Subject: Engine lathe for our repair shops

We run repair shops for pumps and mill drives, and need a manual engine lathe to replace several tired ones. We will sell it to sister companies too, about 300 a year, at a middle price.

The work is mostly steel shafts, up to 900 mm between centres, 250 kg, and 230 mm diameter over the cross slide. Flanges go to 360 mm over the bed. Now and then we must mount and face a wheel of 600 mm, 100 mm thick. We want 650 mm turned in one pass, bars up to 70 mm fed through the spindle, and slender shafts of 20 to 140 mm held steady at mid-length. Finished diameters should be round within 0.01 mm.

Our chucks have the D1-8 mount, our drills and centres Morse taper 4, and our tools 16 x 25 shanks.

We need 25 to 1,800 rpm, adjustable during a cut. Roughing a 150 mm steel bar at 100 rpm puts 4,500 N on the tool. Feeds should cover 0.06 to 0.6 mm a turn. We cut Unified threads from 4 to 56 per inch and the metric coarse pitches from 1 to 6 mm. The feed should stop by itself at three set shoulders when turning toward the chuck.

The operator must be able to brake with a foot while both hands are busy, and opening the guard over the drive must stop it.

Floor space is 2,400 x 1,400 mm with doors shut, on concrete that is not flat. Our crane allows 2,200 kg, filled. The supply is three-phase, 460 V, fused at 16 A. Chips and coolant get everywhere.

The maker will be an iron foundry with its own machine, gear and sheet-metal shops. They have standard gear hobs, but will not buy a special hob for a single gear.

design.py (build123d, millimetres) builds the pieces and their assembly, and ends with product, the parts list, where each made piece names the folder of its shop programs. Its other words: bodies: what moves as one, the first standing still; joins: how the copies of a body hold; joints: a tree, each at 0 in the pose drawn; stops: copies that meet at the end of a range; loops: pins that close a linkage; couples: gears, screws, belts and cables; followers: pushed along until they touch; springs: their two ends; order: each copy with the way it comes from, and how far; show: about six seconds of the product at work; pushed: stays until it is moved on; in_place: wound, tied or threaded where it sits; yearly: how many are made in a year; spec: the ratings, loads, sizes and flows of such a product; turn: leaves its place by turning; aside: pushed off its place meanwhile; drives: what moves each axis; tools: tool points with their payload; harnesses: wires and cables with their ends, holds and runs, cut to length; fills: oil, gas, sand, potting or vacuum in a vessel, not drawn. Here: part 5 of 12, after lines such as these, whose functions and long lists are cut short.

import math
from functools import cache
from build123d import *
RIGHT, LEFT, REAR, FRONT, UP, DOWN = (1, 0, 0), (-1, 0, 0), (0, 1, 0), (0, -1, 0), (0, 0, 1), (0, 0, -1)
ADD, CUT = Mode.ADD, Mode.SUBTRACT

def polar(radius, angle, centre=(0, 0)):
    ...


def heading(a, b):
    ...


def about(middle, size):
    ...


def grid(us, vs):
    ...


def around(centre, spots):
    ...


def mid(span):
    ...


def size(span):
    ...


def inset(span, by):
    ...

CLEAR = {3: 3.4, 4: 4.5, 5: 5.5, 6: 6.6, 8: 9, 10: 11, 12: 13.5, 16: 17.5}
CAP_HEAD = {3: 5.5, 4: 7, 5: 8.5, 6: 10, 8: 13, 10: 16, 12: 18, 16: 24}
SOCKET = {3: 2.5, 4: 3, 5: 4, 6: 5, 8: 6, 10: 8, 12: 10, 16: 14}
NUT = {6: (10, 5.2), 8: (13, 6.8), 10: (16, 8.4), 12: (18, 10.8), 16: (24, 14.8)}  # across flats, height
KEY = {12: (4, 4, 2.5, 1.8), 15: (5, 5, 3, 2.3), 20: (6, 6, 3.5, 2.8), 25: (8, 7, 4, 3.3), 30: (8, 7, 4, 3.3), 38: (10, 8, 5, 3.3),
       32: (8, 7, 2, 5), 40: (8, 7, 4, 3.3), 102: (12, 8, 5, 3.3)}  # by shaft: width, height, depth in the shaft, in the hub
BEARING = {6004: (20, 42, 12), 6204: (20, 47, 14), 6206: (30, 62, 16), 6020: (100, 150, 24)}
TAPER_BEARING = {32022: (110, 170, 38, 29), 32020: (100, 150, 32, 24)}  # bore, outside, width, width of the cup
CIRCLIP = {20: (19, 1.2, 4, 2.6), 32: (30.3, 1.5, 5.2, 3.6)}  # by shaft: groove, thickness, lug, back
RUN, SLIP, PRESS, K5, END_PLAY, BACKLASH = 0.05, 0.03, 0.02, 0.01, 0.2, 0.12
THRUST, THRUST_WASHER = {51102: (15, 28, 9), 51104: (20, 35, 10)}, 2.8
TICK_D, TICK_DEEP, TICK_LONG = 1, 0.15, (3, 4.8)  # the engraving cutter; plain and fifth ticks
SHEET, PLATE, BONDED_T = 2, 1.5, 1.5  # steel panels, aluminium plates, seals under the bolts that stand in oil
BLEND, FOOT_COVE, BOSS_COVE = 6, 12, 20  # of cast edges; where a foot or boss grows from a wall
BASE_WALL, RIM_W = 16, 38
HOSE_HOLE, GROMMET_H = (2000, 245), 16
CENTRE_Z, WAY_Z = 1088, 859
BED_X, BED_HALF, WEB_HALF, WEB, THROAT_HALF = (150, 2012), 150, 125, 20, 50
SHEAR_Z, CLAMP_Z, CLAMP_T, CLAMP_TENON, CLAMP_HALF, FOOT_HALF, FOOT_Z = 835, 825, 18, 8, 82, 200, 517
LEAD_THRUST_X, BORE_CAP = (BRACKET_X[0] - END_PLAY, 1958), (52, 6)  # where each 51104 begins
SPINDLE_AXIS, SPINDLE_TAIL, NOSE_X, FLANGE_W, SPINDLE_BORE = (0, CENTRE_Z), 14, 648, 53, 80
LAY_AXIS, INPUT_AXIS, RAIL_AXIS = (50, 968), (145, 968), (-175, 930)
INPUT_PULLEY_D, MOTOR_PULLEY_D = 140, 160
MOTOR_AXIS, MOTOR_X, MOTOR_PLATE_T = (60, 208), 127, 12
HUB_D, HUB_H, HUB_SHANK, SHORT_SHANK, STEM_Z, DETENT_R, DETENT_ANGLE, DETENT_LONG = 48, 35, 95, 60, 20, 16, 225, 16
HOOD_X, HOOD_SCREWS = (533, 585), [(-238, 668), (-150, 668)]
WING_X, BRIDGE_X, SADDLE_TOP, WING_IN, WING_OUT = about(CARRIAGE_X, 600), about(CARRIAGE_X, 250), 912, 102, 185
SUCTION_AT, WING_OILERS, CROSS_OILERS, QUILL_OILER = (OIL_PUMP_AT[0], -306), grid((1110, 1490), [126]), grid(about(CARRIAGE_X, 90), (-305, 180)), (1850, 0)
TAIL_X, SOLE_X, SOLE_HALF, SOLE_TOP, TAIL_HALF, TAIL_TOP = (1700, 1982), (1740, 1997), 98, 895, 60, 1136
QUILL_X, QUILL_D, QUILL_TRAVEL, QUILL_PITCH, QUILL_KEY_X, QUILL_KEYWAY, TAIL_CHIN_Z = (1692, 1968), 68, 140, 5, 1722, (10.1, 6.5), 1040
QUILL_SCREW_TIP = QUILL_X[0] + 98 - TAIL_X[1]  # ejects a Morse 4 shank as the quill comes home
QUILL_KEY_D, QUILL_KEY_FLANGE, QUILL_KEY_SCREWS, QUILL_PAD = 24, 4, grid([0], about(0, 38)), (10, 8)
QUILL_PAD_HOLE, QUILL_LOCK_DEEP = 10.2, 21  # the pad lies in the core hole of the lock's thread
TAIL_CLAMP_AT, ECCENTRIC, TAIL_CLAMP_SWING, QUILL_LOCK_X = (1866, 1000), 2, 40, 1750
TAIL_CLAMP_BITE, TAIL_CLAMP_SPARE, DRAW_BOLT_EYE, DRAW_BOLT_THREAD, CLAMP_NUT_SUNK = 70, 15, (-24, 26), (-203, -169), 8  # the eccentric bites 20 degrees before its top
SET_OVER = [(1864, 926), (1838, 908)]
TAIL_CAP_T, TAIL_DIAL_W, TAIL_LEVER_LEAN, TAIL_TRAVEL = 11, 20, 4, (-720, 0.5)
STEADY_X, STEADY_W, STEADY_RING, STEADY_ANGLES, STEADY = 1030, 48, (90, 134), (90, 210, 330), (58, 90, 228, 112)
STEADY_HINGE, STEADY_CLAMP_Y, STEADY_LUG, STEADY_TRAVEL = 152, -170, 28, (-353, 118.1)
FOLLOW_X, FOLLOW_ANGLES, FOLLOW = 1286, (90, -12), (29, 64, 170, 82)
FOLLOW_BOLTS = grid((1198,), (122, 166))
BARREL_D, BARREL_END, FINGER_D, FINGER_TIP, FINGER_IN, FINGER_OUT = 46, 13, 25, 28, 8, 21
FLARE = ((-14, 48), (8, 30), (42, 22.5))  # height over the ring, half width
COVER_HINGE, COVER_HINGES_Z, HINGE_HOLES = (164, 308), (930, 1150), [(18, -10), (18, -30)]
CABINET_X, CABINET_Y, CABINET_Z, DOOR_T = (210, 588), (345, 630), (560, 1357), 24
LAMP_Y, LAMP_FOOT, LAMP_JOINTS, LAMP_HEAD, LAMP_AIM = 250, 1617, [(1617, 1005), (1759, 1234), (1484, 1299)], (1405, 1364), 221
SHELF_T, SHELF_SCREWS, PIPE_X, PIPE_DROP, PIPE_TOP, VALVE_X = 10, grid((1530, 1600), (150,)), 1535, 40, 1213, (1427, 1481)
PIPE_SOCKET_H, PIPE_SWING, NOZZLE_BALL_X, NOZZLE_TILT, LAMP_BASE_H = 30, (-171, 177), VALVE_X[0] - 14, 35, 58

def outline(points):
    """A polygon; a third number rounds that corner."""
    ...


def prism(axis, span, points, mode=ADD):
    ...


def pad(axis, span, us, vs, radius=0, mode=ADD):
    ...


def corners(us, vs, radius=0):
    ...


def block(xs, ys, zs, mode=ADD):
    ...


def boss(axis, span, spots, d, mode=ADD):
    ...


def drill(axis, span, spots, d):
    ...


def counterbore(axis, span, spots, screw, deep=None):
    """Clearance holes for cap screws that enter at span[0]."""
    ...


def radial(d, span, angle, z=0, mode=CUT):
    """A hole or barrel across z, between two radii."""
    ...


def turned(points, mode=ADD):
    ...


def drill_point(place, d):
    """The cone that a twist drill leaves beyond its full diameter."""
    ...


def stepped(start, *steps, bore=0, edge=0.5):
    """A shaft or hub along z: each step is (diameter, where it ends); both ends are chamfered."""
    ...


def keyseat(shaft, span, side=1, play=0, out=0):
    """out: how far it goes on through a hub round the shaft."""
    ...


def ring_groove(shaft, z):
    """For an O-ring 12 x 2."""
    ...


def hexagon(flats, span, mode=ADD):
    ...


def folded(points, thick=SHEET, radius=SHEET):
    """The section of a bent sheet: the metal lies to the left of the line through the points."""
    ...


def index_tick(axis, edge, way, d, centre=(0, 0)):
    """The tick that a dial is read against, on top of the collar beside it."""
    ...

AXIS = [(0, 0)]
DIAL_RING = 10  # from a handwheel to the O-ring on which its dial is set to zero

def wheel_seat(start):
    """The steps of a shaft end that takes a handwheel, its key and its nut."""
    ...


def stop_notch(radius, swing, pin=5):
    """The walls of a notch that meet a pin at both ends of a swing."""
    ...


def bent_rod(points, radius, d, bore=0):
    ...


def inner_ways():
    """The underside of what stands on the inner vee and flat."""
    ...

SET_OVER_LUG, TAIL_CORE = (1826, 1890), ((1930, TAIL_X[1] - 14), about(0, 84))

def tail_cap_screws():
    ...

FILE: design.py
def make_tailstock():
    x0, x1 = TAIL_X
    crown = [(TAIL_HALF, TAIL_TOP, 26), (-TAIL_HALF, TAIL_TOP, 26)]
    with BuildPart() as body:
        prism("x", (SOLE_X[0], x1), [(-SOLE_HALF, SOLE_TOP), (SOLE_HALF, SOLE_TOP), (SOLE_HALF, 955, 12), (TAIL_HALF, 985, 20), *crown, (-TAIL_HALF, 985, 20), (-SOLE_HALF, 955, 12)])
        prism("x", (x0, SOLE_X[0]), [(-TAIL_HALF, 1056), (-30, TAIL_CHIN_Z), (30, TAIL_CHIN_Z), (TAIL_HALF, 1056), *crown])
        ends = body.edges().group_by(Axis.X)
        fillet(ends[0] + ends[-1].filter_by(lambda edge: edge.center().Z > SOLE_TOP + 1), BLEND)
        prism("y", about(0, 2 * SOLE_HALF), [(x1 - BLEND, SOLE_TOP), (SOLE_X[1], SOLE_TOP), (SOLE_X[1], 935, 10), (x1, 948), (x1 - BLEND, 948)])
        for side in (-1, 1):  # the waist under the barrel
            prism("y", (side * 34, side * SOLE_HALF), [(SOLE_X[0], 984), (1920, 984), (1901, 1056, 8), (SOLE_X[0], 1056)], CUT)
            prism("x", (SOLE_X[0], 1920), [(side * 30, 984), (side * TAIL_HALF, 984), (side * 34, 1005, 20), (side * 34, 1030), (side * 30, 1030)])
        pad("z", (SOLE_TOP, 940), inset(SET_OVER_LUG, -RUN), about(0, 140), 10, CUT)
        for xs in ((SOLE_X[0] + 14, SET_OVER_LUG[0] - 12), (SET_OVER_LUG[1] + 12, x1 - 14)):
            pad("z", (SOLE_TOP, 944), xs, about(0, 164), 10, CUT)  # cored
        pad("z", (940, 1030), about(TAIL_CLAMP_AT[0], 46), about(0, 36), 6, CUT)
        pad("z", (940, 1040), *TAIL_CORE, 8, CUT)
        boss("y", (34, TAIL_HALF + 8), [TAIL_CLAMP_AT], 50)
        drill("y", (-24, TAIL_HALF + 8), [TAIL_CLAMP_AT], 25)
        drill("y", (TAIL_HALF + 8, SOLE_HALF), [TAIL_CLAMP_AT], 50)
        drill("y", (TAIL_HALF, TAIL_HALF + 8), [tail_clamp_stop()], 5 - K5)
        drill("x", TAIL_X, [SPINDLE_AXIS], QUILL_D)
        drill("x", (x1 - 16, x1), [(u, CENTRE_Z + v) for u, v in tail_cap_screws()], 5)
        drill("z", (TAIL_CHIN_Z, CENTRE_Z), [(QUILL_KEY_X, 0)], QUILL_KEY_D)
        drill("z", (TAIL_CHIN_Z, TAIL_CHIN_Z + 14), around((QUILL_KEY_X, 0), QUILL_KEY_SCREWS), 5)
        drill("y", (0, TAIL_HALF), [(QUILL_LOCK_X, CENTRE_Z)], QUILL_PAD_HOLE)
        drill("y", (TAIL_HALF - QUILL_LOCK_DEEP, TAIL_HALF), [(QUILL_LOCK_X, CENTRE_Z)], 12)
        drill("y", about(0, 2 * SOLE_HALF), SET_OVER, 16)
        drill("z", (CENTRE_Z, TAIL_TOP), [QUILL_OILER], 6)
    return body.part


def make_quill():  # socket MT4
    long, key = size(QUILL_X), QUILL_KEY_X - QUILL_X[0]
    with BuildPart() as quill:
        stepped(0, (QUILL_D - 0.03, long), edge=1.5)
        turned([(0, 0), (31.267 / 2, 0), ((31.267 - 0.0519 * 107) / 2, 107), (12.75, 107), (12.75, long - 45), (18, long - 45), (18, long), (0, long)], CUT)
        with BuildSketch(Plane.XZ.offset(QUILL_D / 2)):
            with Locations((0, key + QUILL_TRAVEL / 2)):
                SlotOverall(QUILL_TRAVEL + QUILL_KEY_D - 1 + 2 * RUN, QUILL_KEYWAY[0], rotation=90)
        extrude(amount=-QUILL_KEYWAY[1], mode=CUT)  # keyway
        with BuildSketch(Plane.XZ.offset(-QUILL_D / 2)):
            with Locations(*[(0, 10 + z) for z in range(0, QUILL_TRAVEL + 1, 5)]):
                Rectangle(12, TICK_D)
        extrude(amount=2 * TICK_DEEP, mode=CUT)  # scale
    return quill.part


def make_quill_key():  # its flat flanks take the drill's torque; z = 0 under the barrel
    wall = CENTRE_Z - QUILL_D / 2 - TAIL_CHIN_Z
    with BuildPart() as plug:
        pad("z", (-QUILL_KEY_FLANGE, 0), about(0, 28), about(0, 50), 8)
        boss("z", (0, wall - 0.5), AXIS, QUILL_KEY_D - SLIP)
        with BuildSketch():
            SlotOverall(QUILL_KEY_D - 1, QUILL_KEYWAY[0] - 2 * RUN)
        extrude(amount=wall + QUILL_KEYWAY[1] - 0.5)
        drill("z", (-QUILL_KEY_FLANGE, 0), QUILL_KEY_SCREWS, CLEAR[5])
    return plug.part


def make_quill_pad():  # brass, between the lock's screw and the ground quill
    with BuildPart() as slug:
        stepped(0, (QUILL_PAD[0] - RUN, QUILL_PAD[1]))
    return slug.part


def make_quill_nut():
    with BuildPart() as nut:
        stepped(0, (36 + 3 * PRESS, 45), bore=20)
    return nut.part


def make_quill_screw():  # z = 0 at the end of the body
    seat = TAIL_CAP_T + END_PLAY + TAIL_DIAL_W
    with BuildPart() as screw:
        stepped(QUILL_SCREW_TIP, (20, -21), (14, -13), (28, -9), *wheel_seat(seat))
        keyseat(15, about(seat + 16, 20))
        ring_groove(15, seat - DIAL_RING)
    return screw.part


def make_tailstock_cap():
    with BuildPart() as cap:
        stepped(-8, (QUILL_D - RUN, 0), (94, TAIL_CAP_T), bore=15)
        drill("z", (-8, 0), AXIS, 28)
        counterbore("z", (TAIL_CAP_T, 0), tail_cap_screws(), 5, 5.5)
        index_tick("z", TAIL_CAP_T, -1, 94)
    return cap.part


def tail_clamp_stop():
    return polar(19, -TAIL_LEVER_LEAN - TAIL_CLAMP_SWING / 2, TAIL_CLAMP_AT)


TAIL_THROW, TAIL_NOTCH = polar(ECCENTRIC, -TAIL_LEVER_LEAN - TAIL_CLAMP_BITE), stop_notch(19, (-TAIL_CLAMP_SWING / 2, TAIL_CLAMP_SWING / 2 + TAIL_CLAMP_SPARE))


def make_clamp_eccentric():  # z = 0 on the body's rear boss
    middle = -TAIL_HALF - 8
    with BuildPart() as shaft:
        stepped(middle - 23, (25 - RUN, 0), (48, 30))
        boss("z", about(middle, 22), AXIS, 26, CUT)
        boss("z", about(middle, 22), [TAIL_THROW], 20)
        radial(16, (4, 25), -90, 17)
        pad("x", (13, 24), TAIL_NOTCH, (-5, 9), 4.5, CUT)
    return shaft.part


def make_clamp_lever():
    with BuildPart() as lever:
        turned([(0, 0), (8, 0), (8, 130), (11, 140), (12, 236, 5), (0, 236)])
    return lever.part


def make_draw_bolt():
    with BuildPart() as bolt:
        stepped(DRAW_BOLT_THREAD[0], (16, -18))
        pad("y", about(0, 21), about(0, 42), DRAW_BOLT_EYE, 8)
        pad("y", about(0, 21), about(0, 26), (-16, 10), 8, CUT)
    return bolt.part

@cache
def make_clamp_plate():  # its tenon runs between the shears, and the nut under it sets where the clamp bites
    with BuildPart() as plate:
        block(about(0, 56), about(0, 2 * THROAT_HALF - 2), (0, CLAMP_TENON))
        pad("z", (-CLAMP_T, 0), about(0, 56), about(0, 150), 6)
        drill("z", (-CLAMP_T, CLAMP_TENON), AXIS, CLEAR[16])
        drill("z", (-CLAMP_T, CLAMP_NUT_SUNK - CLAMP_T), AXIS, 36)
    return plate.part


# ---- Rests; their z lies on the spindle's axis, x points to the rear and y up
def barrels(rest, angles):
    _, start, end, _ = rest
    for angle in angles:
        radial(BARREL_D, (start, end), angle, mode=ADD)


def flares(angles):
    """The cast roots by which the barrels grow out of the steady's ring."""
    sections = [Wire.make_ellipse(half, STEADY_W / 2 - 2, Plane.YZ.offset(STEADY_RING[1] + rise)) for rise, half in FLARE]
    return [Solid.make_loft(sections).rotate(Axis.Z, angle) for angle in angles]


def barrel_bores(rest, angles, side):
    _, start, end, thumb = rest
    for angle in angles:
        radial(FINGER_D, (start - 10, end - BARREL_END), angle)
        drill_point(Rot(0, 0, angle) * put(RIGHT, end - BARREL_END, (0, 0)), FINGER_D)
        radial(10, (start, end), angle)
    drill("z", (0, side * 30), [polar(thumb, a) for a in angles], 8)


def half_ring(side):
    ring = Plane.XZ * outline(corners((STEADY_RING[0] - BLEND, STEADY_RING[1]), about(0, STEADY_W), BLEND))
    revolve(ring, Axis((0, 0, 0), (0, 0, side)), 180)


def steady_lugs(top):
    """Clamp and hinge, at the joint of the ring."""
    nose = STEADY_CLAMP_Y - 22
    return [(nose, top), (nose, -STEADY_LUG, 14), (STEADY_HINGE, -STEADY_LUG), (STEADY_HINGE, top)]


def make_steady_base():
    zs = about(0, STEADY_W)
    with BuildPart() as base:
        half_ring(-1)
        prism("z", zs, [*[(y, z - CENTRE_Z) for y, z in inner_ways()], (SOLE_HALF, -60), (-SOLE_HALF, -60)])
        prism("z", zs, steady_lugs(0))
        for cheek in ((zs[0], -10.1), (10.1, zs[1])):
            boss("z", cheek, [(STEADY_HINGE, 0)], 28)
            pad("z", cheek, (STEADY_HINGE - 14, STEADY_HINGE), (0, 5))
        pad("y", (-14.5, 15), about(STEADY_HINGE, 44), about(0, 20.2), 6.5, CUT)
        barrels(STEADY, STEADY_ANGLES[1:])
        add(flares(STEADY_ANGLES[1:]))
        drill("z", zs, AXIS, 2 * STEADY_RING[0])
        barrel_bores(STEADY, STEADY_ANGLES[1:], 1)
        pad("z", zs, about(0, 110), (SOLE_TOP - CENTRE_Z, -STEADY_RING[1]), 8, CUT)
        drill("y", (WAY_Z - CENTRE_Z, SOLE_TOP - CENTRE_Z), AXIS, CLEAR[16])
        drill("y", (-STEADY_LUG, 0), [(STEADY_CLAMP_Y, 0)], 12)
        drill("z", zs, [(STEADY_HINGE, 0)], 12 - PRESS)
    return base.part


def make_steady_top():
    zs = about(0, STEADY_W)
    with BuildPart() as top:
        half_ring(1)
        pad("z", zs, (STEADY_CLAMP_Y - 22, 0), (0, 22))
        pad("z", about(0, 20), (100, STEADY_HINGE + 26), (0, 14))  # its heel stops the opened top
        boss("z", about(0, 20), [(STEADY_HINGE, 0)], 27)
        barrels(STEADY, STEADY_ANGLES[:1])
        add(flares(STEADY_ANGLES[:1]))
        drill("z", zs, AXIS, 2 * STEADY_RING[0])
        barrel_bores(STEADY, STEADY_ANGLES[:1], 1)
        drill("y", (0, 22), [(STEADY_CLAMP_Y, 0)], CLEAR[12])
        drill("z", zs, [(STEADY_HINGE, 0)], 12 + RUN)
    return top.part


def make_follow_rest():
    sole, column = SADDLE_TOP - CENTRE_Z, (-72, -38)
    with BuildPart() as rest:
        revolve(Rot(0, 0, FOLLOW_ANGLES[1]) * (Plane.XZ * outline(corners((FOLLOW[1] + 2, 104), about(0, 36), BLEND))), Axis.Z, -size(FOLLOW_ANGLES))
        barrels(FOLLOW, FOLLOW_ANGLES)
        prism("z", column, [(WING_IN + 2, sole), (WING_OUT, sole), (160, -20, 12), (WING_IN + 2, -4, 8)])
        pad("z", (column[1], 0), (WING_IN + 4, 150), (-42, -14), 5)
        block((WING_IN + 2, WING_OUT), (sole, sole + 16), (-104, column[0]))
        barrel_bores(FOLLOW, FOLLOW_ANGLES, -1)
        drill("y", (sole, sole + 16), [(y, x - FOLLOW_X) for x, y in FOLLOW_BOLTS], CLEAR[10])
    return rest.part


def finger(rest):
    tip, _, end, thumb = rest
    long = end - 15 - FINGER_OUT - tip
    groove = (thumb - tip - FINGER_OUT, thumb - FINGER_IN)
    with BuildPart() as plunger:
        turned([(0, 0), (5, 0), (FINGER_D / 2 - RUN / 2, 10), (FINGER_D / 2 - RUN / 2, long), (5, long), (5, FINGER_TIP), (0, FINGER_TIP)])
        with BuildSketch(Plane.YZ.offset(FINGER_D / 2)):
            with Locations((0, mid(groove))):
                SlotCenterToCenter(size(groove), 8.1, rotation=90)
        extrude(amount=-3, mode=CUT)  # the thumb screw keys, stops and locks it
    return plunger.part


@cache
def make_steady_finger():
    return finger(STEADY)


@cache
def make_follow_finger():
    return finger(FOLLOW)


def finger_screw(rest):  # z = 0 at the end of the barrel
    with BuildPart() as screw:
        stepped(rest[0] + FINGER_TIP + 2 + FINGER_OUT - rest[2], (10, -16.3), (8, -14), (10 - RUN, 22))
        turned([(0, -14), (10, -14), *[(r, 0.6 * (FINGER_D / 2 - r) - BARREL_END - 0.1) for r in (10, 0)]])  # the collar bears in the bore's cone
    return screw.part


@cache
def make_steady_screw():
    return finger_screw(STEADY)


@cache
def make_follow_screw():
    return finger_screw(FOLLOW)


@cache
def make_finger_knob():
    with BuildPart() as knob:
        stepped(0, (26, 12), (36, 26), edge=1.5)
        drill("z", (0, 22), AXIS, 10)
        radial(6, (0, 14), 0, 6)
    return knob.part


@cache
def make_clamp_knob():
    with BuildPart() as knob:
        stepped(-42, (12, 0), (28, 12), (38, 40), edge=1.5)
    return knob.part


# ---- Lamp shelf and coolant pipe
def lamp_screws():
    return grid(about(LAMP_FOOT, 46), about(LAMP_Y, 46))


def make_lamp_shelf():
    zs = (0, SHELF_T)
    with BuildPart() as shelf:
        pad("z", zs, (PIPE_X - 25, WING_X[1] - 4), (132, LAMP_Y + 36), 6)
        drill("z", zs, SHELF_SCREWS, CLEAR[10])
        drill("z", zs, lamp_screws(), 5)
        drill("z", zs, [(LAMP_FOOT, LAMP_Y)], 16)
        drill("z", zs, [(PIPE_X, LAMP_Y)], 17)
    return shelf.part


def make_pipe_socket():  # the standpipe swivels in it, and a thumb screw sets it
    with BuildPart() as socket:
        stepped(0, (36, PIPE_SOCKET_H), bore=16.1, edge=1)
        radial(8, (0, 19), 0, PIPE_SOCKET_H - 12)
    return socket.part


def make_coolant_pipe():
    rise = PIPE_TOP - SADDLE_TOP
    return bent_rod([(0, 0, -PIPE_DROP), (0, 0, rise), (VALVE_X[1] - 10 - PIPE_X, 0, rise)], 32, 16, 12)


# ---- Bought parts
@cache
def cap_screw(d, long):
    with BuildPart() as screw:
        stepped(-long, (d, 0), (CAP_HEAD[d], d), edge=0.4)
        hexagon(SOCKET[d], (0.45 * d, d), CUT)
    return screw.part


@cache
def button_screw(d, long):
    with BuildPart() as screw:
        turned([(0, -long), (d / 2, -long), (d / 2, 0), (0.95 * d, 0), (0.9 * d, 0.22 * d), (0.4 * d, 0.55 * d), (0, 0.55 * d)])
        hexagon(0.62 * d, (0.2 * d, d), CUT)
    return screw.part


@cache
def hex_bolt(d, long):
    with BuildPart() as bolt:
        boss("z", (-long, 0), AXIS, d)
        hexagon(NUT[d][0], (0, {10: 6.4, 16: 10}[d]))
    return bolt.part


@cache
def set_screw(d, long):
    with BuildPart() as screw:
        stepped(-long, (d, 0), edge=0.4)
        hexagon(d / 2, (-0.5 * min(d, long), 0), CUT)
    return screw.part


@cache
def threaded_rod(d, long):
    with BuildPart() as rod:
        stepped(-long, (d, 0))
    return rod.part


@cache
def hex_nut(d):
    with BuildPart() as nut:
        hexagon(NUT[d][0], (0, NUT[d][1]))
        drill("z", (0, NUT[d][1]), AXIS, d)
    return nut.part


@cache
def tube(d, long, bore=0):
    with BuildPart() as pin:
        boss("z", (0, long), AXIS, d)
        if bore:
            drill("z", (0, long), AXIS, bore)
    return pin.part


@cache
def key(shaft, long):
    width, high, _, _ = KEY[shaft]
    with BuildPart() as bar:
        with BuildSketch(Plane.YZ):
            SlotOverall(long, width, rotation=90)
        extrude(amount=high)
    return bar.part


def inner_ring(number):
    bore, outside, wide = BEARING[number]
    return tube(bore + 0.32 * (outside - bore), wide, bore)


@cache
def outer_ring(number):
    bore, outside, wide = BEARING[number]
    seal, race = (bore + 0.32 * (outside - bore)) / 2 + 0.05, (outside - 0.25 * (outside - bore)) / 2
    with BuildPart() as ring:
        turned([(seal, 0.3), (race, 0.3), (race, 0), (outside / 2, 0), (outside / 2, wide), (race, wide), (race, wide - 0.3), (seal, wide - 0.3)])
    return ring.part


def raceway(number, z):
    return TAPER_BEARING[number][1] / 2 - 3.5 - (TAPER_BEARING[number][3] - z) * math.tan(math.radians(16))


def bearing_cup(number):
    _, outside, _, wide = TAPER_BEARING[number]
    with BuildPart() as cup:
        turned([(raceway(number, 0), 0), (outside / 2, 0), (outside / 2, wide), (raceway(number, wide), wide)])
    return cup.part


def bearing_cone(number):  # with its rollers
    bore, _, wide, cup = TAPER_BEARING[number]
    with BuildPart() as cone:
        turned([(bore / 2, 0), (bore / 2 + 7, 0), (bore / 2 + 7, 3), (raceway(number, 3) - 0.04, 3), (raceway(number, cup) - 0.04, cup), (bore / 2 + 13, cup + 3), (bore / 2 + 13, wide), (bore / 2, wide)])
    return cone.part


@cache
def make_self_locking_nut():
    with BuildPart() as nut:
        hexagon(NUT[16][0], (0, 12))
        boss("z", (12, 16), AXIS, 23)
        drill("z", (0, 16), AXIS, 16)
    return nut.part


def thrust_race(number):
    """The housing washer of an axial ball bearing, with its balls."""
    bore, d, high = THRUST[number]
    return tube(d, high - THRUST_WASHER, bore + 1)


def thrust_washer(number):
    bore, d, high = THRUST[number]
    with BuildPart() as washer:
        boss("z", (high - THRUST_WASHER, high), AXIS, d - 0.2)
        drill("z", (0, high), AXIS, bore)
    return washer.part


def make_hood_spacer():
    long = size(HOOD_X) - SHEET
    with BuildPart() as spacer:
        hexagon(10, (0, long))
        boss("z", (-8, 0), AXIS, 6)
        drill("z", (long - 14, long), AXIS, 6)
    return spacer.part


@cache
def make_bore_cap():
    d, deep = BORE_CAP
    with BuildPart() as cap:
        stepped(-deep, (d, 1), edge=1)
        drill("z", (-deep, -1), AXIS, d - 5)
    return cap.part


@cache
def lever_knob(thread, long=54):
    with BuildPart() as knob:
        turned([(thread / 2, 0), (8.5, 0), (12.5, long, 5), (0, long), (0, 18), (thread / 2, 18)])
    return knob.part


@cache
def make_detent():  # its nose lies on z = 0; a nylon patch holds its setting, and in a lever's hub a set screw is jammed behind it
    with BuildPart() as body:
        stepped(-DETENT_LONG, (8, 0))
        drill("z", (-10, 0), AXIS, 4.6)
        block(about(0, 8), about(0, 1.2), (-DETENT_LONG, 1.5 - DETENT_LONG), CUT)
    return body.part


@cache
def make_detent_ball():
    with BuildPart() as ball:
        with Locations((0, 0, -0.75)):
            Sphere(2.25)
    return ball.part


@cache
def circlip(shaft):
    groove, thick, lug, back = CIRCLIP[shaft]
    with BuildPart() as ring:
        with BuildSketch():
            with Locations((0, 0.2 * back)):
                Circle(groove / 2 + 0.8 * back)
            with Locations((0, -0.3 * groove)):
                Rectangle(3 * lug, groove, align=(Align.CENTER, Align.MAX))
            Circle(groove / 2 + lug, mode=Mode.INTERSECT)
            Circle(groove / 2, mode=CUT)
            Rectangle(0.9 * lug, groove, align=(Align.CENTER, Align.MAX), mode=CUT)
            with Locations(*[(side * lug, -math.sqrt((groove + lug) ** 2 / 4 - lug**2)) for side in (-1, 1)]):
                Circle(lug / 4, mode=CUT)
        extrude(amount=thick)
    return ring.part


@cache
def make_sight_glass():
    with BuildPart() as glass:
        stepped(-10, (20, 0), (31, 7), edge=1)
        drill("z", (4, 7), AXIS, 19)
    return glass.part


def make_level_window():
    with BuildPart() as window:
        pad("z", (-4, 4), about(0, 26), about(0, 66), 12.9)
        pad("z", (2, 4), about(0, 14), about(0, 54), 6.9, CUT)
    return window.part


def make_large_plug():
    with BuildPart() as plug:
        stepped(-14, (20, 0), (25, 4))
        hexagon(10, (-3, 4), CUT)
    return plug.part


@cache
def make_drain_plug():
    with BuildPart() as plug:
        stepped(-12, (12, 0), (20, 5))
        hexagon(6, (0, 5), CUT)
    return plug.part


def make_way_pump():
    with BuildPart() as pump:
        stepped(-42, (20, 0), (28, 5), (12, 12), (34, 24), edge=2)
    return pump.part


@cache
def ball_screw_knob(long):
    with BuildPart() as screw:
        boss("z", (0, long), AXIS, 8)
        boss("z", (long - 8, long + 4), AXIS, 14)
        with Locations((0, 0, long + 12)):
            Sphere(12.5)
    return screw.part


def clamping_lever(thread, long, reach, high=26):
    with BuildPart() as lever:
        stepped(-long, (thread, 0), (2 * thread - 2, high), edge=1)
        with Locations(Pos(reach / 2, 0, 0.7 * high) * Rot(0, 90, 0)):
            Cone(0.5 * thread, 0.35 * thread, reach)
    return lever.part


def make_speed_pot():
    with BuildPart() as pot:
        stepped(-40, (22, 0), (42, 3), (6, 14))
    return pot.part


def make_speed_knob():
    with BuildPart() as knob:
        stepped(3.2, (30, 20), edge=1.5)
        drill("z", (3, 14.1), AXIS, 6.1)
        block(about(0, 1.5), (4, 15), (19, 20), CUT)
    return knob.part


def make_grommet():
    with BuildPart() as grommet:
        stepped(-BASE_WALL, (30, 0), (46, GROMMET_H), bore=16, edge=4)
    return grommet.part


@cache
def hinge_half(pin, hand):
    """Half a lift-off flag hinge; the leaves lie on y = -8."""
    zs, side = ((-40, 0), hand) if pin else ((0, 40), -hand)
    with BuildPart() as half:
        boss("z", zs, AXIS, 16)
        block((0, side * 25), (-8, -4), zs)
        boss("z", (0, 25) if pin else (0, 26), AXIS, 9 if pin else 9.1, ADD if pin else CUT)
        if pin and hand > 0:
            drill("y", (-8, -4), HINGE_HOLES, CLEAR[6])
    return half.part


def make_lock_barrel():
    with BuildPart() as barrel:
        stepped(-18, (22, 0), (28, 4), bore=14.1)
    return barrel.part


def make_lock_tongue():
    behind = -DOOR_T - 2 - SHEET
    with BuildPart() as tongue:
        boss("z", (behind, 4), AXIS, 14)
        pad("z", (behind - 4, behind), (-9, 29), about(0, 18), 4)
        for side in (-1, 1):  # its ramps draw the door onto the seal
            prism("x", (8, 29), [(side * 3, behind), (side * 9, behind), (side * 9, behind - 2.5)], CUT)
        block(about(0, 2), about(0, 14), (1, 4), CUT)
    return tongue.part


def make_lamp_foot():
    with BuildPart() as foot:
        pad("z", (0, 8), about(0, 60), about(0, 60), 6)
        turned([(0, 8), (26, 8), (21, LAMP_BASE_H, 5), (0, LAMP_BASE_H)])
        drill("z", (LAMP_BASE_H - 30, LAMP_BASE_H), AXIS, 16.1)
        drill("z", (0, 8), grid(about(0, 46), about(0, 46)), CLEAR[5])
    return foot.part


def make_lamp_turret():  # swivels in the foot, under friction
    rise = LAMP_JOINTS[0][1] - SADDLE_TOP - SHELF_T
    with BuildPart() as turret:
        stepped(LAMP_BASE_H - 29, (16, LAMP_BASE_H), (36, LAMP_BASE_H + 5))
        prism("y", (0, 12), [(-12, LAMP_BASE_H + 4), (12, LAMP_BASE_H + 4), (15, rise + 15, 12), (-15, rise + 15, 12)])
        drill("y", (0, 12), [(0, rise)], 8.1)
    return turret.part


def lamp_arm(k, wide):
    """From one friction joint, with its pin, to the next, with its eye."""
    long, side = math.dist(*LAMP_JOINTS[k:k + 2]), (-1) ** k
    with BuildPart() as arm:
        block((0, long), about(0, wide), (0, side * 12))
        boss("z", (0, side * 12), [(0, 0), (long, 0)], 32)
        boss("z", (0, -side * 12), AXIS, 8)
        drill("z", (0, side * 12), [(long, 0)], 8.1)
    return arm.part


def lamp_barrel():
    """The middle of the lamp's head, seen from its joint; it shines along +x."""
    return polar(math.dist(LAMP_JOINTS[2], LAMP_HEAD), heading(LAMP_JOINTS[2], LAMP_HEAD) - LAMP_AIM)


def lamp_ring(points):
    revolve(Pos(*lamp_barrel()) * outline(points), Axis((*lamp_barrel(), 0), RIGHT))


def make_lamp_head():
    u, v = lamp_barrel()
    with BuildPart() as head:
        lamp_ring([(-54, 0), (-54, 54), (52, 54), (52, 47), (20, 36, 60), (0, 8), (22, 6, 4), (22, 0)])  # reflector and bulb
        boss("z", (0, 16), AXIS, 38)
        prism("z", (0, 16), [(-9, 0), (9, 0), (u + 9, v + 48), (u - 9, v + 48)])
        boss("z", (-12, 0), AXIS, 8)
    return head.part


def make_lamp_frame():  # bezel, grip and back, with the toggle
    with BuildPart() as frame:
        lamp_ring([(48, 54), (48, 58), (60, 58, 2), (60, 46), (56, 46), (56, 54)])
        lamp_ring([(-54, 0), (-54, 54), (-50, 54), (-50, 57), (-58, 57, 4), (-62, 5), (-74, 2), (-74, 0)])
        prism("z", about(0, 12), folded(around(lamp_barrel(), [(-57, -56.5), (-48, -78), (36, -84), (57, -58)]), 6, 3))
    return frame.part


def make_lamp_glass():
    with BuildPart() as glass:
        lamp_ring(corners((52, 56), (0, 54)))
    return glass.part


def make_coolant_valve():  # with the socket of the nozzle's ball
    long, ball = size(VALVE_X), NOZZLE_BALL_X - VALVE_X[0]
    with BuildPart() as valve:
        hexagon(24, (0, long))
        boss("z", (ball - 3, 0), AXIS, 23)
        boss("y", (0, 18), [(0, long / 2)], 16)
        with Locations((0, 0, ball)):
            Sphere(10.03, mode=CUT)
        drill("z", (ball, long), AXIS, 10)
        drill("z", (long - 10, long), AXIS, 16)
        drill("y", (6, 18), [(0, long / 2)], 8.1)
    return valve.part


def make_valve_lever():
    with BuildPart() as lever:
        boss("z", (-12, 1), AXIS, 8)
        prism("y", about(0, 14), folded([(-72, 15), (-30, 15), (-14, 0), (9, 0)], 2.5))
    return lever.part


def make_nozzle():
    with BuildPart() as nozzle:
        add(bent_rod([(0, 0, 0), (-76, 0, 0), (-221, 0, -48)], 300, 12, 7))
        Sphere(10, rotation=(0, 90, 0))
        drill("x", about(0, 22), AXIS, 7)
        with Locations(Pos(7, 0, 0) * Rot(0, 90, 0)):
            Cone(3.5, 8, 6, mode=CUT)
    return nozzle.part


# ---- Bought units, to their catalogue sizes
MOTOR_H = 132  # shaft height
MOTOR_A = 216  # foot holes' spacing across the shaft
MOTOR_B = 140  # foot holes' spacing along the shaft
MOTOR_C = 89  # shaft's shoulder to the first foot holes
MOTOR_K = 12  # foot holes
MOTOR_HA = 16  # foot thickness
MOTOR_D = 38  # shaft diameter
MOTOR_E = 80  # shaft length from its shoulder
MOTOR_F = 10  # key width
MOTOR_GA = 41  # shaft's underside to the key's top
MOTOR_KEY = 70  # key length
MOTOR_TAP = 12  # centre thread in the shaft's end
MOTOR_AC = 258  # housing diameter over the fins
MOTOR_LB = 385  # length behind the shaft's shoulder
MOTOR_AD = 188  # axis to the top of the terminal box
MOTOR_BOX = 120  # terminal box width and length


def motor_helper(part):
    return part.moved(Plane(origin=(0, 0, MOTOR_H), x_dir=(0, 1, 0), z_dir=(1, 0, 0)).location)  # drawn upright, then laid on its feet


def make_motor_housing():
    front, back = -0.14 * MOTOR_AC, -MOTOR_LB + 0.4 * MOTOR_AC  # the finned part
    with BuildPart() as housing:
        with Locations((0, 0, front)):
            Cylinder(MOTOR_AC * 0.44, front - back, align=(Align.CENTER, Align.CENTER, Align.MAX))
            Cylinder(MOTOR_AC * 0.48, MOTOR_AC * 0.12, align=(Align.CENTER, Align.CENTER, Align.MAX))  # front shield
            Cylinder(MOTOR_AC * 0.46, MOTOR_AC * 0.09, align=(Align.CENTER, Align.CENTER, Align.MIN))
            Cylinder(MOTOR_AC * 0.2, -front - 1, align=(Align.CENTER, Align.CENTER, Align.MIN))  # bearing seat
        long = MOTOR_B + 3 * MOTOR_K
        with Locations((0, -MOTOR_H, -MOTOR_C - MOTOR_B / 2)):
            with Locations((MOTOR_A / 2 + 1.4 * MOTOR_K, 0, 0)):
                Box(MOTOR_A / 2 + 1.4 * MOTOR_K - 0.26 * MOTOR_AC, MOTOR_HA, long, align=(Align.MAX, Align.MIN, Align.CENTER))  # feet
            with Locations((-MOTOR_A / 2 - 1.4 * MOTOR_K, 0, 0)):
                Box(MOTOR_A / 2 + 1.4 * MOTOR_K - 0.26 * MOTOR_AC, MOTOR_HA, long, align=(Align.MIN, Align.MIN, Align.CENTER))
            with Locations((0.3 * MOTOR_AC, 0, 0), (-0.3 * MOTOR_AC, 0, 0)):
                Box(0.08 * MOTOR_AC, MOTOR_H - 0.25 * MOTOR_AC, long, align=(Align.CENTER, Align.MIN, Align.CENTER))
        with Locations(*[Location((x, -MOTOR_H, z), (90, 0, 0)) for x in (-MOTOR_A / 2, MOTOR_A / 2) for z in (-MOTOR_C, -MOTOR_C - MOTOR_B)]):
            Cylinder(MOTOR_K / 2, 3 * MOTOR_HA, mode=Mode.SUBTRACT)
        with Locations((0, MOTOR_AD - 1, front - MOTOR_BOX * 0.62)):
            Box(MOTOR_BOX, MOTOR_AD - MOTOR_AC * 0.4, MOTOR_BOX, align=(Align.CENTER, Align.MAX, Align.CENTER))  # terminal box
        with Locations((0, MOTOR_AD - 4, front - MOTOR_BOX * 0.62)):
            Box(MOTOR_BOX + 4, 8, MOTOR_BOX + 4)  # its lid
            with GridLocations(MOTOR_BOX - 10, 0.1, 2, 1):
                with Locations((0, 4, MOTOR_BOX / 2 - 5), (0, 4, 5 - MOTOR_BOX / 2)):
                    Box(6, 2, 6, mode=Mode.SUBTRACT)  # screws, sunk
        with Locations(Location((-MOTOR_BOX / 2, (MOTOR_AD + MOTOR_AC / 2) / 2 - 4, front - MOTOR_BOX * 0.62), (0, 90, 0))):
            Cylinder(MOTOR_AD * 0.08, 6)  # cable entry, plugged
        Cylinder(MOTOR_D / 2 + 0.1, 3 * MOTOR_LB, mode=Mode.SUBTRACT)
        with Locations((0, 0, (front + back) / 2)):
            Cylinder(0.22 * MOTOR_AC + 0.5, (front - back) / 2 + 6, mode=Mode.SUBTRACT)  # the rotor's room
        with BuildSketch(Plane.XY.offset(front)):
            with PolarLocations(MOTOR_AC * 0.45, 36):
                Rectangle(MOTOR_AC * 0.1, MOTOR_AC * 0.018)
        extrude(amount=back - front)  # cooling fins
    return motor_helper(housing.part)


def make_motor_cowl():
    with BuildPart() as cowl:
        with Locations((0, 0, -MOTOR_LB)):
            Cylinder(MOTOR_AC / 2, MOTOR_AC * 0.4, align=(Align.CENTER, Align.CENTER, Align.MIN))
        fillet(cowl.edges().group_by(Axis.Z)[0], MOTOR_AC * 0.05)
        with Locations((0, 0, 3 - MOTOR_LB)):
            Cylinder(MOTOR_AC * 0.47, MOTOR_AC, align=(Align.CENTER, Align.CENTER, Align.MIN), mode=Mode.SUBTRACT)
        with BuildSketch(Plane.XY.offset(-MOTOR_LB)):
            for k in (0.36, 0.3, 0.24, 0.18, 0.12):
                Circle(MOTOR_AC * (k + 0.018))
                Circle(MOTOR_AC * (k - 0.018), mode=Mode.SUBTRACT)
            with PolarLocations(0, 3):
                Rectangle(MOTOR_AC, MOTOR_AC * 0.04, mode=Mode.SUBTRACT)  # spokes
        extrude(amount=4, mode=Mode.SUBTRACT)  # air grille
    return motor_helper(cowl.part)


def make_motor_shaft():
    with BuildPart() as shaft:
        with Locations((0, 0, MOTOR_E)):
            Cylinder(MOTOR_D / 2, MOTOR_E + MOTOR_LB - 0.1 * MOTOR_AC, align=(Align.CENTER, Align.CENTER, Align.MAX))
        chamfer(shaft.edges().group_by(Axis.Z)[-1], MOTOR_D * 0.05)
        with Locations((0, MOTOR_GA - MOTOR_D / 2, MOTOR_E / 2)):
            Box(MOTOR_F, MOTOR_D / 2, MOTOR_KEY, align=(Align.CENTER, Align.MAX, Align.CENTER))  # key
        with Locations((0, 0, MOTOR_E)):
            Cylinder(MOTOR_TAP / 2, 4 * MOTOR_TAP, mode=Mode.SUBTRACT)
        with Locations((0, 0, 0.13 * MOTOR_AC - MOTOR_LB / 2)):
            Cylinder(0.22 * MOTOR_AC, MOTOR_LB / 2 - 0.27 * MOTOR_AC)  # rotor
        with Locations((0, 0, -MOTOR_LB + 0.2 * MOTOR_AC)):
            Cylinder(MOTOR_AC * 0.1, MOTOR_AC * 0.16)  # fan
            with PolarLocations(MOTOR_AC * 0.22, 7):
                Box(MOTOR_AC * 0.28, 3, MOTOR_AC * 0.16)
    return motor_helper(shaft.part)


PUMP_CUT = 100  # hole in the lid
PUMP_PCD = 115  # bolt circle, four holes at 45 degrees
PUMP_HOLE = 7  # bolt hole
PUMP_FD = 130  # flange diameter
PUMP_DEEP = 180  # immersion depth
PUMP_FOOT = 96  # impeller housing diameter
PUMP_MOTOR = 100  # motor diameter
PUMP_UP = 150  # height over the lid
PUMP_PORT = 26.44  # outlet, female pipe thread
PUMP_REACH = 70.0  # axis to the outlet's face
PUMP_PORT_Z = PUMP_PORT / 2 + 16  # the outlet over the lid
BARB = (44, 20)  # the hose elbow's tip: over the outlet, before it
HOSE_TAIL = 24


def make_hose_tail():
    with BuildPart() as tail:
        hexagon(19, (-4, 9))
        boss("z", (-HOSE_TAIL, -4), AXIS, 10)
        drill("z", (0, 9), AXIS, 16)
        drill("z", (-HOSE_TAIL, 0), AXIS, 6)
    return tail.part


def make_hose_elbow():
    with BuildPart() as elbow:
        stepped(-12, (PUMP_PORT, 0), (22, BARB[1] + 10))
        hexagon(27, (0, 8))
        radial(10, (0, BARB[0]), 0, BARB[1], ADD)
        radial(6, (0, BARB[0]), 0, BARB[1])
        drill("z", (-12, BARB[1] + 6), AXIS, 16)
    return elbow.part


def make_coolant_pump():
    low, high = (Align.CENTER, Align.CENTER, Align.MIN), (Align.CENTER, Align.CENTER, Align.MAX)
    z = PUMP_PORT_Z
    with BuildPart() as pump:
        Cylinder(PUMP_FD / 2, 10, align=low)
        Cylinder(PUMP_CUT * 0.36, 2 * z, align=low)
        with Locations((0, 0, 2 * z)):
            Cylinder(PUMP_MOTOR / 2, PUMP_UP - 2 * z, align=low)
        fillet(pump.edges().group_by(Axis.Z)[-1], 8)
        with Locations((0, -PUMP_MOTOR / 2 - 14, z + PUMP_UP / 2)):
            Box(64, 44, 64)  # terminal box
        with Locations(Location((0, 0, z), (0, 90, 0))):
            Cylinder(PUMP_PORT / 2 + 5, PUMP_REACH, align=low)
        with Locations(Location((PUMP_REACH - 7.5, 0, z), (0, 90, 0))):
            Cylinder(PUMP_PORT / 2, 15, mode=Mode.SUBTRACT)
        Cylinder(PUMP_CUT * 0.25, PUMP_DEEP, align=high)  # stem
        with Locations((0, 0, -PUMP_DEEP)):
            Cylinder(PUMP_FOOT / 2, PUMP_CUT * 0.4, align=low)
            Cylinder(PUMP_FOOT * 0.2, 10, align=low, mode=Mode.SUBTRACT)  # intake
        with Locations((0, 0, 5)):
            with PolarLocations(PUMP_PCD / 2, 4, 45):
                Cylinder(PUMP_HOLE / 2, 10, mode=Mode.SUBTRACT)
    return pump.part


BELT_W = 17  # width across the top
BELT_H = 11  # height
BELT_PITCH_H = 4.2  # pitch line below the top
BELT_ANGLE = 40  # angle between the flanks
BELT_D1 = MOTOR_PULLEY_D  # pitch diameter of pulley 1
BELT_D2 = INPUT_PULLEY_D  # pitch diameter of pulley 2
BELT_C = math.dist(MOTOR_AXIS, INPUT_AXIS)  # distance between the pulleys' axes


@cache
def make_belt():
    a = math.asin((BELT_D1 - BELT_D2) / 2 / BELT_C)  # slope of the runs
    r1, r2 = BELT_D1 / 2, BELT_D2 / 2
    top1, top2 = (r1 * math.sin(a), r1 * math.cos(a)), (BELT_C + r2 * math.sin(a), r2 * math.cos(a))
    low = BELT_W / 2 - BELT_H * math.tan(math.radians(BELT_ANGLE / 2))  # half the width at the bottom
    up, down = BELT_PITCH_H, BELT_PITCH_H - BELT_H
    with BuildPart() as belt:
        with BuildLine() as pitch_line:
            Line(top1, top2)
            ThreePointArc(top2, (BELT_C + r2, 0), (top2[0], -top2[1]))
            Line((top2[0], -top2[1]), (top1[0], -top1[1]))
            ThreePointArc((top1[0], -top1[1]), (-r1, 0), top1)
        with BuildSketch(Plane(origin=(*top1, 0), x_dir=(math.sin(a), math.cos(a), 0), z_dir=(math.cos(a), -math.sin(a), 0))):
            with BuildLine():  # the section, its top outwards
                Polyline((up, -BELT_W / 2), (up, BELT_W / 2), (down, low), (down, -low), close=True)
            make_face()
        sweep(path=pitch_line.wire())
    return belt.part


VFD_W = 150  # width
VFD_H = 232  # height
VFD_D = 232  # depth
VFD_HX = 130  # holes apart across; 0: one column in the middle
VFD_HY = 220.0  # holes apart upright
VFD_HOLE = 5  # screw hole
VFD_SINK = 81  # depth of the heat sink


def vfd_sink():
    with BuildPart() as sink:
        Box(VFD_W, VFD_H, 3, align=(Align.CENTER, Align.CENTER, Align.MIN))  # back plate
        Box(VFD_W, VFD_H - 5 * VFD_HOLE, VFD_SINK, align=(Align.CENTER, Align.CENTER, Align.MIN))
        with Locations((0, 0, 5)):
            with GridLocations(VFD_W / 8, 1, 7, 1):
                Box(VFD_W / 14, VFD_H, VFD_SINK - 9, align=(Align.CENTER, Align.CENTER, Align.MIN), mode=Mode.SUBTRACT)  # air ways between the fins
        with GridLocations(max(VFD_HX, 1), VFD_HY, 2 if VFD_HX else 1, 2):
            Cylinder(VFD_HOLE / 2, 20, mode=Mode.SUBTRACT)
    return sink.part


def make_vfd_housing():
    high = VFD_H - 5 * VFD_HOLE
    with BuildPart() as housing:
        with Locations((0, 0, VFD_SINK)):
            Box(VFD_W, high, VFD_D - VFD_SINK - 2, align=(Align.CENTER, Align.CENTER, Align.MIN))
        fillet(housing.edges().filter_by(Axis.Y).group_by(Axis.Z)[-1], 4)
        with Locations((0, high / 2, (VFD_SINK + VFD_D) / 2), (0, -high / 2, (VFD_SINK + VFD_D) / 2)):
            with GridLocations(VFD_W / 8, 1, 6, 1):
                Box(VFD_W / 20, 4, (VFD_D - VFD_SINK) * 0.5, mode=Mode.SUBTRACT)  # vents
        with Locations((0, high * 0.22, VFD_D - 2)):
            Box(min(VFD_W * 0.8, 70), min(high * 0.4, 90), 2, align=(Align.CENTER, Align.CENTER, Align.MIN))  # keypad
        with Locations((0, high * 0.22 + min(high * 0.1, 22), VFD_D)):
            Box(min(VFD_W * 0.6, 50), min(high * 0.1, 20), 1.5, mode=Mode.SUBTRACT)  # display
        with Locations((0, -high * 0.2, VFD_D - 2)):
            Box(VFD_W * 0.9, 1, 2, mode=Mode.SUBTRACT)  # terminal cover's edge
        add(vfd_sink())
    return housing.part


ESTOP_D = 22  # threaded body in the hole
ESTOP_COLLAR = 29.5  # collar diameter
ESTOP_COLLAR_H = 11  # collar height
ESTOP_HEAD = 40  # mushroom head diameter
ESTOP_HEAD_H = 19  # head height
ESTOP_RISE = 39  # head's top above the panel
ESTOP_TRAVEL = 5  # travel to the latch
ESTOP_MAX_PANEL = 5  # thickest panel
ESTOP_NUT_H = 6  # fixing ring height
ESTOP_DEEP = 47  # depth behind the panel's front
ESTOP_BLOCK_W = 10  # width of one contact block
ESTOP_BLOCK_L = 38  # length of the contact blocks
ESTOP_BLOCKS = 2  # contact blocks side by side
ESTOP_SCREW = 5.5  # head of a terminal screw, turned from behind


def make_estop_body():
    with BuildPart() as body:
        Cylinder(ESTOP_COLLAR / 2, ESTOP_COLLAR_H, align=(Align.CENTER, Align.CENTER, Align.MIN))
        fillet(body.edges().group_by(Axis.Z)[-1], 1.2)
        Cylinder(ESTOP_D / 2, ESTOP_MAX_PANEL + ESTOP_NUT_H + 2, rotation=(180, 0, 0), align=(Align.CENTER, Align.CENTER, Align.MIN))
        with Locations((0, 0, ESTOP_COLLAR_H)):
            Cylinder(0.41 * ESTOP_D + 0.15, 2 * ESTOP_TRAVEL + 2, mode=Mode.SUBTRACT)  # the head's stem slides here
    return body.part


def make_estop_head():
    with BuildPart() as head:
        with Locations((0, 0, ESTOP_RISE - ESTOP_HEAD_H / 2)):
            Cylinder(ESTOP_HEAD / 2, ESTOP_HEAD_H)
        fillet(head.edges().group_by(Axis.Z)[-1], 0.5 * ESTOP_HEAD_H)
        fillet(head.edges().group_by(Axis.Z)[0], 1.5)
        with Locations((0, 0, ESTOP_COLLAR_H - 0.8)):
            Cylinder(0.41 * ESTOP_D, ESTOP_RISE - ESTOP_COLLAR_H - 2, align=(Align.CENTER, Align.CENTER, Align.MIN))
        with BuildSketch(Plane.XY.offset(ESTOP_RISE)):  # arrows that show the way to turn
            for a in (0, 120, 240):
                SlotArc(CenterArc((0, 0), 0.19 * ESTOP_HEAD, a, 60), 0.035 * ESTOP_HEAD)
                with Locations(Location((0.19 * ESTOP_HEAD * math.cos(math.radians(a)), 0.19 * ESTOP_HEAD * math.sin(math.radians(a)), 0), (0, 0, a + 30))):
                    RegularPolygon(0.07 * ESTOP_HEAD, 3)
        extrude(amount=-0.7, mode=Mode.SUBTRACT)
    return head.part


def make_estop_contacts():
    top = -ESTOP_MAX_PANEL - ESTOP_NUT_H - 2
    with BuildPart() as contacts:
        with Locations((0, 0, top - 3)):
            Box(ESTOP_COLLAR, ESTOP_COLLAR, 6)  # coupling on the body's end
        fillet(contacts.edges().filter_by(Axis.Z), 2)
        with Locations((0, 0, (top - 6 - ESTOP_DEEP) / 2)):
            with GridLocations(ESTOP_BLOCK_W, 0, ESTOP_BLOCKS, 1):
                Box(ESTOP_BLOCK_W - 0.3, ESTOP_BLOCK_L, ESTOP_DEEP + top - 6)
        with GridLocations(ESTOP_BLOCK_W, ESTOP_BLOCK_L, ESTOP_BLOCKS, 2):
            with Locations((0, 0, 8 - ESTOP_DEEP)):
                Box(4.5, 12, 4.5, mode=Mode.SUBTRACT)  # the wire goes in at the block's end
        with GridLocations(ESTOP_BLOCK_W, ESTOP_BLOCK_L - 10, ESTOP_BLOCKS, 2):
            with Locations((0, 0, -ESTOP_DEEP)):
                Cylinder(ESTOP_SCREW / 2 + 0.5, 6, mode=Mode.SUBTRACT)
            with Locations((0, 0, 2.2 - ESTOP_DEEP)):
                Cylinder(ESTOP_SCREW / 2, 2.4)  # terminal screw, sunk
            with Locations((0, 0, 1 - ESTOP_DEEP)):
                Box(ESTOP_SCREW, 1, 1.6, mode=Mode.SUBTRACT)
    return contacts.part


JOG_BEZEL = 29.5  # bezel diameter
JOG_BEZEL_H = 11  # bezel height
JOG_THREAD = 22  # barrel thread, major diameter
JOG_BUTTON = 22.5  # button diameter
JOG_RAISE = 0  # button's top above the bezel
JOG_TRAVEL = 4  # button travel


def make_jog_barrel():
    with BuildPart() as barrel:
        with Locations((0, 0, JOG_BEZEL_H / 2)):
            Cylinder(JOG_BEZEL / 2, JOG_BEZEL_H)
        chamfer(barrel.edges().sort_by(Axis.Z)[-1], 2.2)
        with Locations((0, 0, -8)):
            Cylinder(JOG_THREAD / 2, 16)
        with Locations((0, 0, 1)):
            Cylinder(JOG_BUTTON / 2 + 0.15, 20, align=(Align.CENTER, Align.CENTER, Align.MIN), mode=Mode.SUBTRACT)
        with Locations((0, JOG_THREAD / 2, -0.8)):
            Box(3, 2.4, 1.6)  # key for the notch in the panel
    return barrel.part


def make_jog_button():
    with BuildPart() as button:
        with Locations((0, 0, 1.2 + JOG_TRAVEL)):
            Cylinder(JOG_BUTTON / 2, JOG_BEZEL_H + JOG_RAISE - 1.2 - JOG_TRAVEL, align=(Align.CENTER, Align.CENTER, Align.MIN))
        fillet(button.edges().sort_by(Axis.Z)[-1], 0.8)
    return button.part


SEL_REACH = 14  # handle's length from the axis to its pointer end
SEL_BEZEL = 30  # bezel diameter
SEL_RIM = 9  # bezel height above the panel
SEL_FACE = 23  # diameter of the turning part in the bezel
SEL_TALL = 25  # highest point above the panel
SEL_DRAWN = 45  # pointer as drawn, left of upright
SEL_PANEL = 2  # panel thickness that the nut is drawn for
SEL_BLOCKS = 1  # contact blocks: one in the middle, or two left and right of it
SEL_DEPTH = 45  # depth behind the panel's front, without wires


def make_sel_head():
    with BuildPart() as head:
        with Locations((0, 0, SEL_RIM / 2)):
            Cylinder(SEL_BEZEL / 2, SEL_RIM)
        chamfer(head.edges().group_by(Axis.Z)[-1], 1.5)
        with Locations((0, 0, -8)):
            Cylinder(11, 16)  # M22 barrel through the panel
        with Locations((0, 11.5, -0.4 * SEL_PANEL)):
            Box(3, 2.4, 0.8 * SEL_PANEL)  # lug that sits in the hole's notch
        with Locations((0, 0, SEL_RIM / 2 + 1)):
            Cylinder(SEL_FACE / 2 + 0.15, SEL_RIM - 2, mode=Mode.SUBTRACT)  # pocket for the turning part
        with Locations((0, 0, -9)):
            Cylinder(8, 14, mode=Mode.SUBTRACT)
    return head.part


def make_sel_handle():
    with BuildPart() as handle:
        with Locations((0, 0, SEL_RIM / 2 + 1.25)):
            Cylinder(SEL_FACE / 2, SEL_RIM - 1.5)
        with BuildSketch(Plane.XY.offset(SEL_RIM + 0.3)):
            with Locations((0, (SEL_REACH - 13) / 2)):
                RectangleRounded(8, SEL_REACH + 13, 3.5)
        extrude(amount=SEL_TALL - SEL_RIM - 0.3, taper=3)
        fillet(handle.edges().group_by(Axis.Z)[-1], 0.8)
        with Locations((0, SEL_REACH / 2 + 1, SEL_TALL)):
            Box(1.6, SEL_REACH - 5, 1, mode=Mode.SUBTRACT)  # white pointer line
    return handle.part


def make_sel_contacts():
    deep = SEL_DEPTH - 20
    with BuildPart() as block:
        with Locations((0, 0, -16)):
            Box(30, 34, 8)  # carrier, clamped on the barrel
        with Locations((0, 0, -14)):
            Cylinder(11.05, 4, mode=Mode.SUBTRACT)
        with Locations((0, 0, -20 - deep / 2)):
            with GridLocations(20, 1, SEL_BLOCKS, 1):  # three places, 10 apart; of two blocks the middle stays free
                Box(9.8, 40, deep)
        with Locations((0, 0, -SEL_DEPTH)):
            with GridLocations(20, 30, SEL_BLOCKS, 2):
                Cylinder(3.3, 8, mode=Mode.SUBTRACT)
        with Locations((0, 0, -SEL_DEPTH + 3)):
            with GridLocations(20, 30, SEL_BLOCKS, 2):
                Cylinder(2.9, 2)  # terminal screws
                with Locations((0, 0, -1)):
                    Box(5, 0.8, 1.2, mode=Mode.SUBTRACT)
        with Locations((0, 0, -SEL_DEPTH + 8)):
            with GridLocations(20, 40, SEL_BLOCKS, 2):
                Box(5, 8, 4, mode=Mode.SUBTRACT)  # wire entries
    return block.part


PILOT_D = 22  # body's thread
PILOT_HEAD = 29  # collar diameter
PILOT_FRONT = 12  # height in front of the panel
PILOT_DEPTH = 42  # depth behind the panel's front face
PILOT_SEAL = [28]  # outside diameter of the rubber ring under the collar, 1 mm thick, on sealed sizes
PILOT_NUT = 29  # nut diameter
PILOT_NUTH = 5  # nut thickness
PILOT_PANEL = 2  # panel thickness that the nut is drawn for
PILOT_SCREW = 6.5  # terminal screw's head


def make_pilot_body():
    with BuildPart() as body:
        Cylinder(PILOT_HEAD / 2, 0.25 * PILOT_FRONT, align=(Align.CENTER, Align.CENTER, Align.MIN))
        Cylinder(PILOT_D / 2, PILOT_DEPTH, align=(Align.CENTER, Align.CENTER, Align.MAX))
        for ring in PILOT_SEAL:  # the rubber ring, drawn with the body
            with BuildSketch():
                Circle(PILOT_HEAD / 2 + 1)
                Circle(ring / 2, mode=Mode.SUBTRACT)
            extrude(amount=1, mode=Mode.SUBTRACT)
        with Locations((-PILOT_D / 2 - 1, 0, -PILOT_DEPTH), (PILOT_D / 2 + 1, 0, -PILOT_DEPTH)):  # a bay for each terminal, with a wall between
            Box(PILOT_D, 0.62 * PILOT_D, 9, align=(Align.CENTER, Align.CENTER, Align.MIN), mode=Mode.SUBTRACT)
        add(pilot_lens())
        add(pilot_terminals())
    return body.part


def pilot_lens():
    with BuildPart() as lens:
        with Locations((0, 0, 0.25 * PILOT_FRONT)):
            Cylinder(PILOT_HEAD / 2 - 1, 0.75 * PILOT_FRONT, align=(Align.CENTER, Align.CENTER, Align.MIN))
        fillet(lens.edges().group_by(Axis.Z)[-1], 0.3 * PILOT_FRONT)
    return lens.part


@cache
def make_panel_nut():
    with BuildPart() as nut:
        with Locations((0, 0, -PILOT_PANEL)):
            Cylinder(PILOT_NUT / 2, PILOT_NUTH, align=(Align.CENTER, Align.CENTER, Align.MAX))
            Cylinder(PILOT_D / 2 + 0.05, PILOT_NUTH, align=(Align.CENTER, Align.CENTER, Align.MAX), mode=Mode.SUBTRACT)
        with Locations((0, 0, -PILOT_PANEL - PILOT_NUTH / 2)):
            with PolarLocations(PILOT_NUT / 2 + 0.5, 12):  # finger grips
                Cylinder(1.5, PILOT_NUTH, mode=Mode.SUBTRACT)
    return nut.part


def pilot_terminals():
    with BuildPart() as screws:
        with Locations((-PILOT_D / 4 - 0.5, 0, 9 - PILOT_DEPTH), (PILOT_D / 4 + 0.5, 0, 9 - PILOT_DEPTH)):
            Box(PILOT_SCREW, 0.55 * PILOT_D, 1, align=(Align.CENTER, Align.CENTER, Align.MAX))  # clamping plate
            Cylinder(PILOT_SCREW / 2, 4, align=(Align.CENTER, Align.CENTER, Align.MAX))
        with Locations((-PILOT_D / 4 - 0.5, 0, 5 - PILOT_DEPTH), (PILOT_D / 4 + 0.5, 0, 5 - PILOT_DEPTH)):
            Box(PILOT_SCREW, 0.8, 2.4, mode=Mode.SUBTRACT)
    return screws.part


LIMIT_W = 31  # width
LIMIT_DEEP = 30  # depth
LIMIT_BELOW = 55  # body below the holes
LIMIT_ABOVE = 12  # body and head above the holes
LIMIT_HX = 20  # holes apart
LIMIT_HOLE = 4.3  # screw hole
LIMIT_AXIS = 12.5  # plunger's axis from the back
LIMIT_FREE = 21  # plunger's end from the holes, free
LIMIT_TRAVEL = 6  # whole travel
LIMIT_PIN = 8  # plunger diameter
LIMIT_ROLL = 0  # roller diameter; 0: none
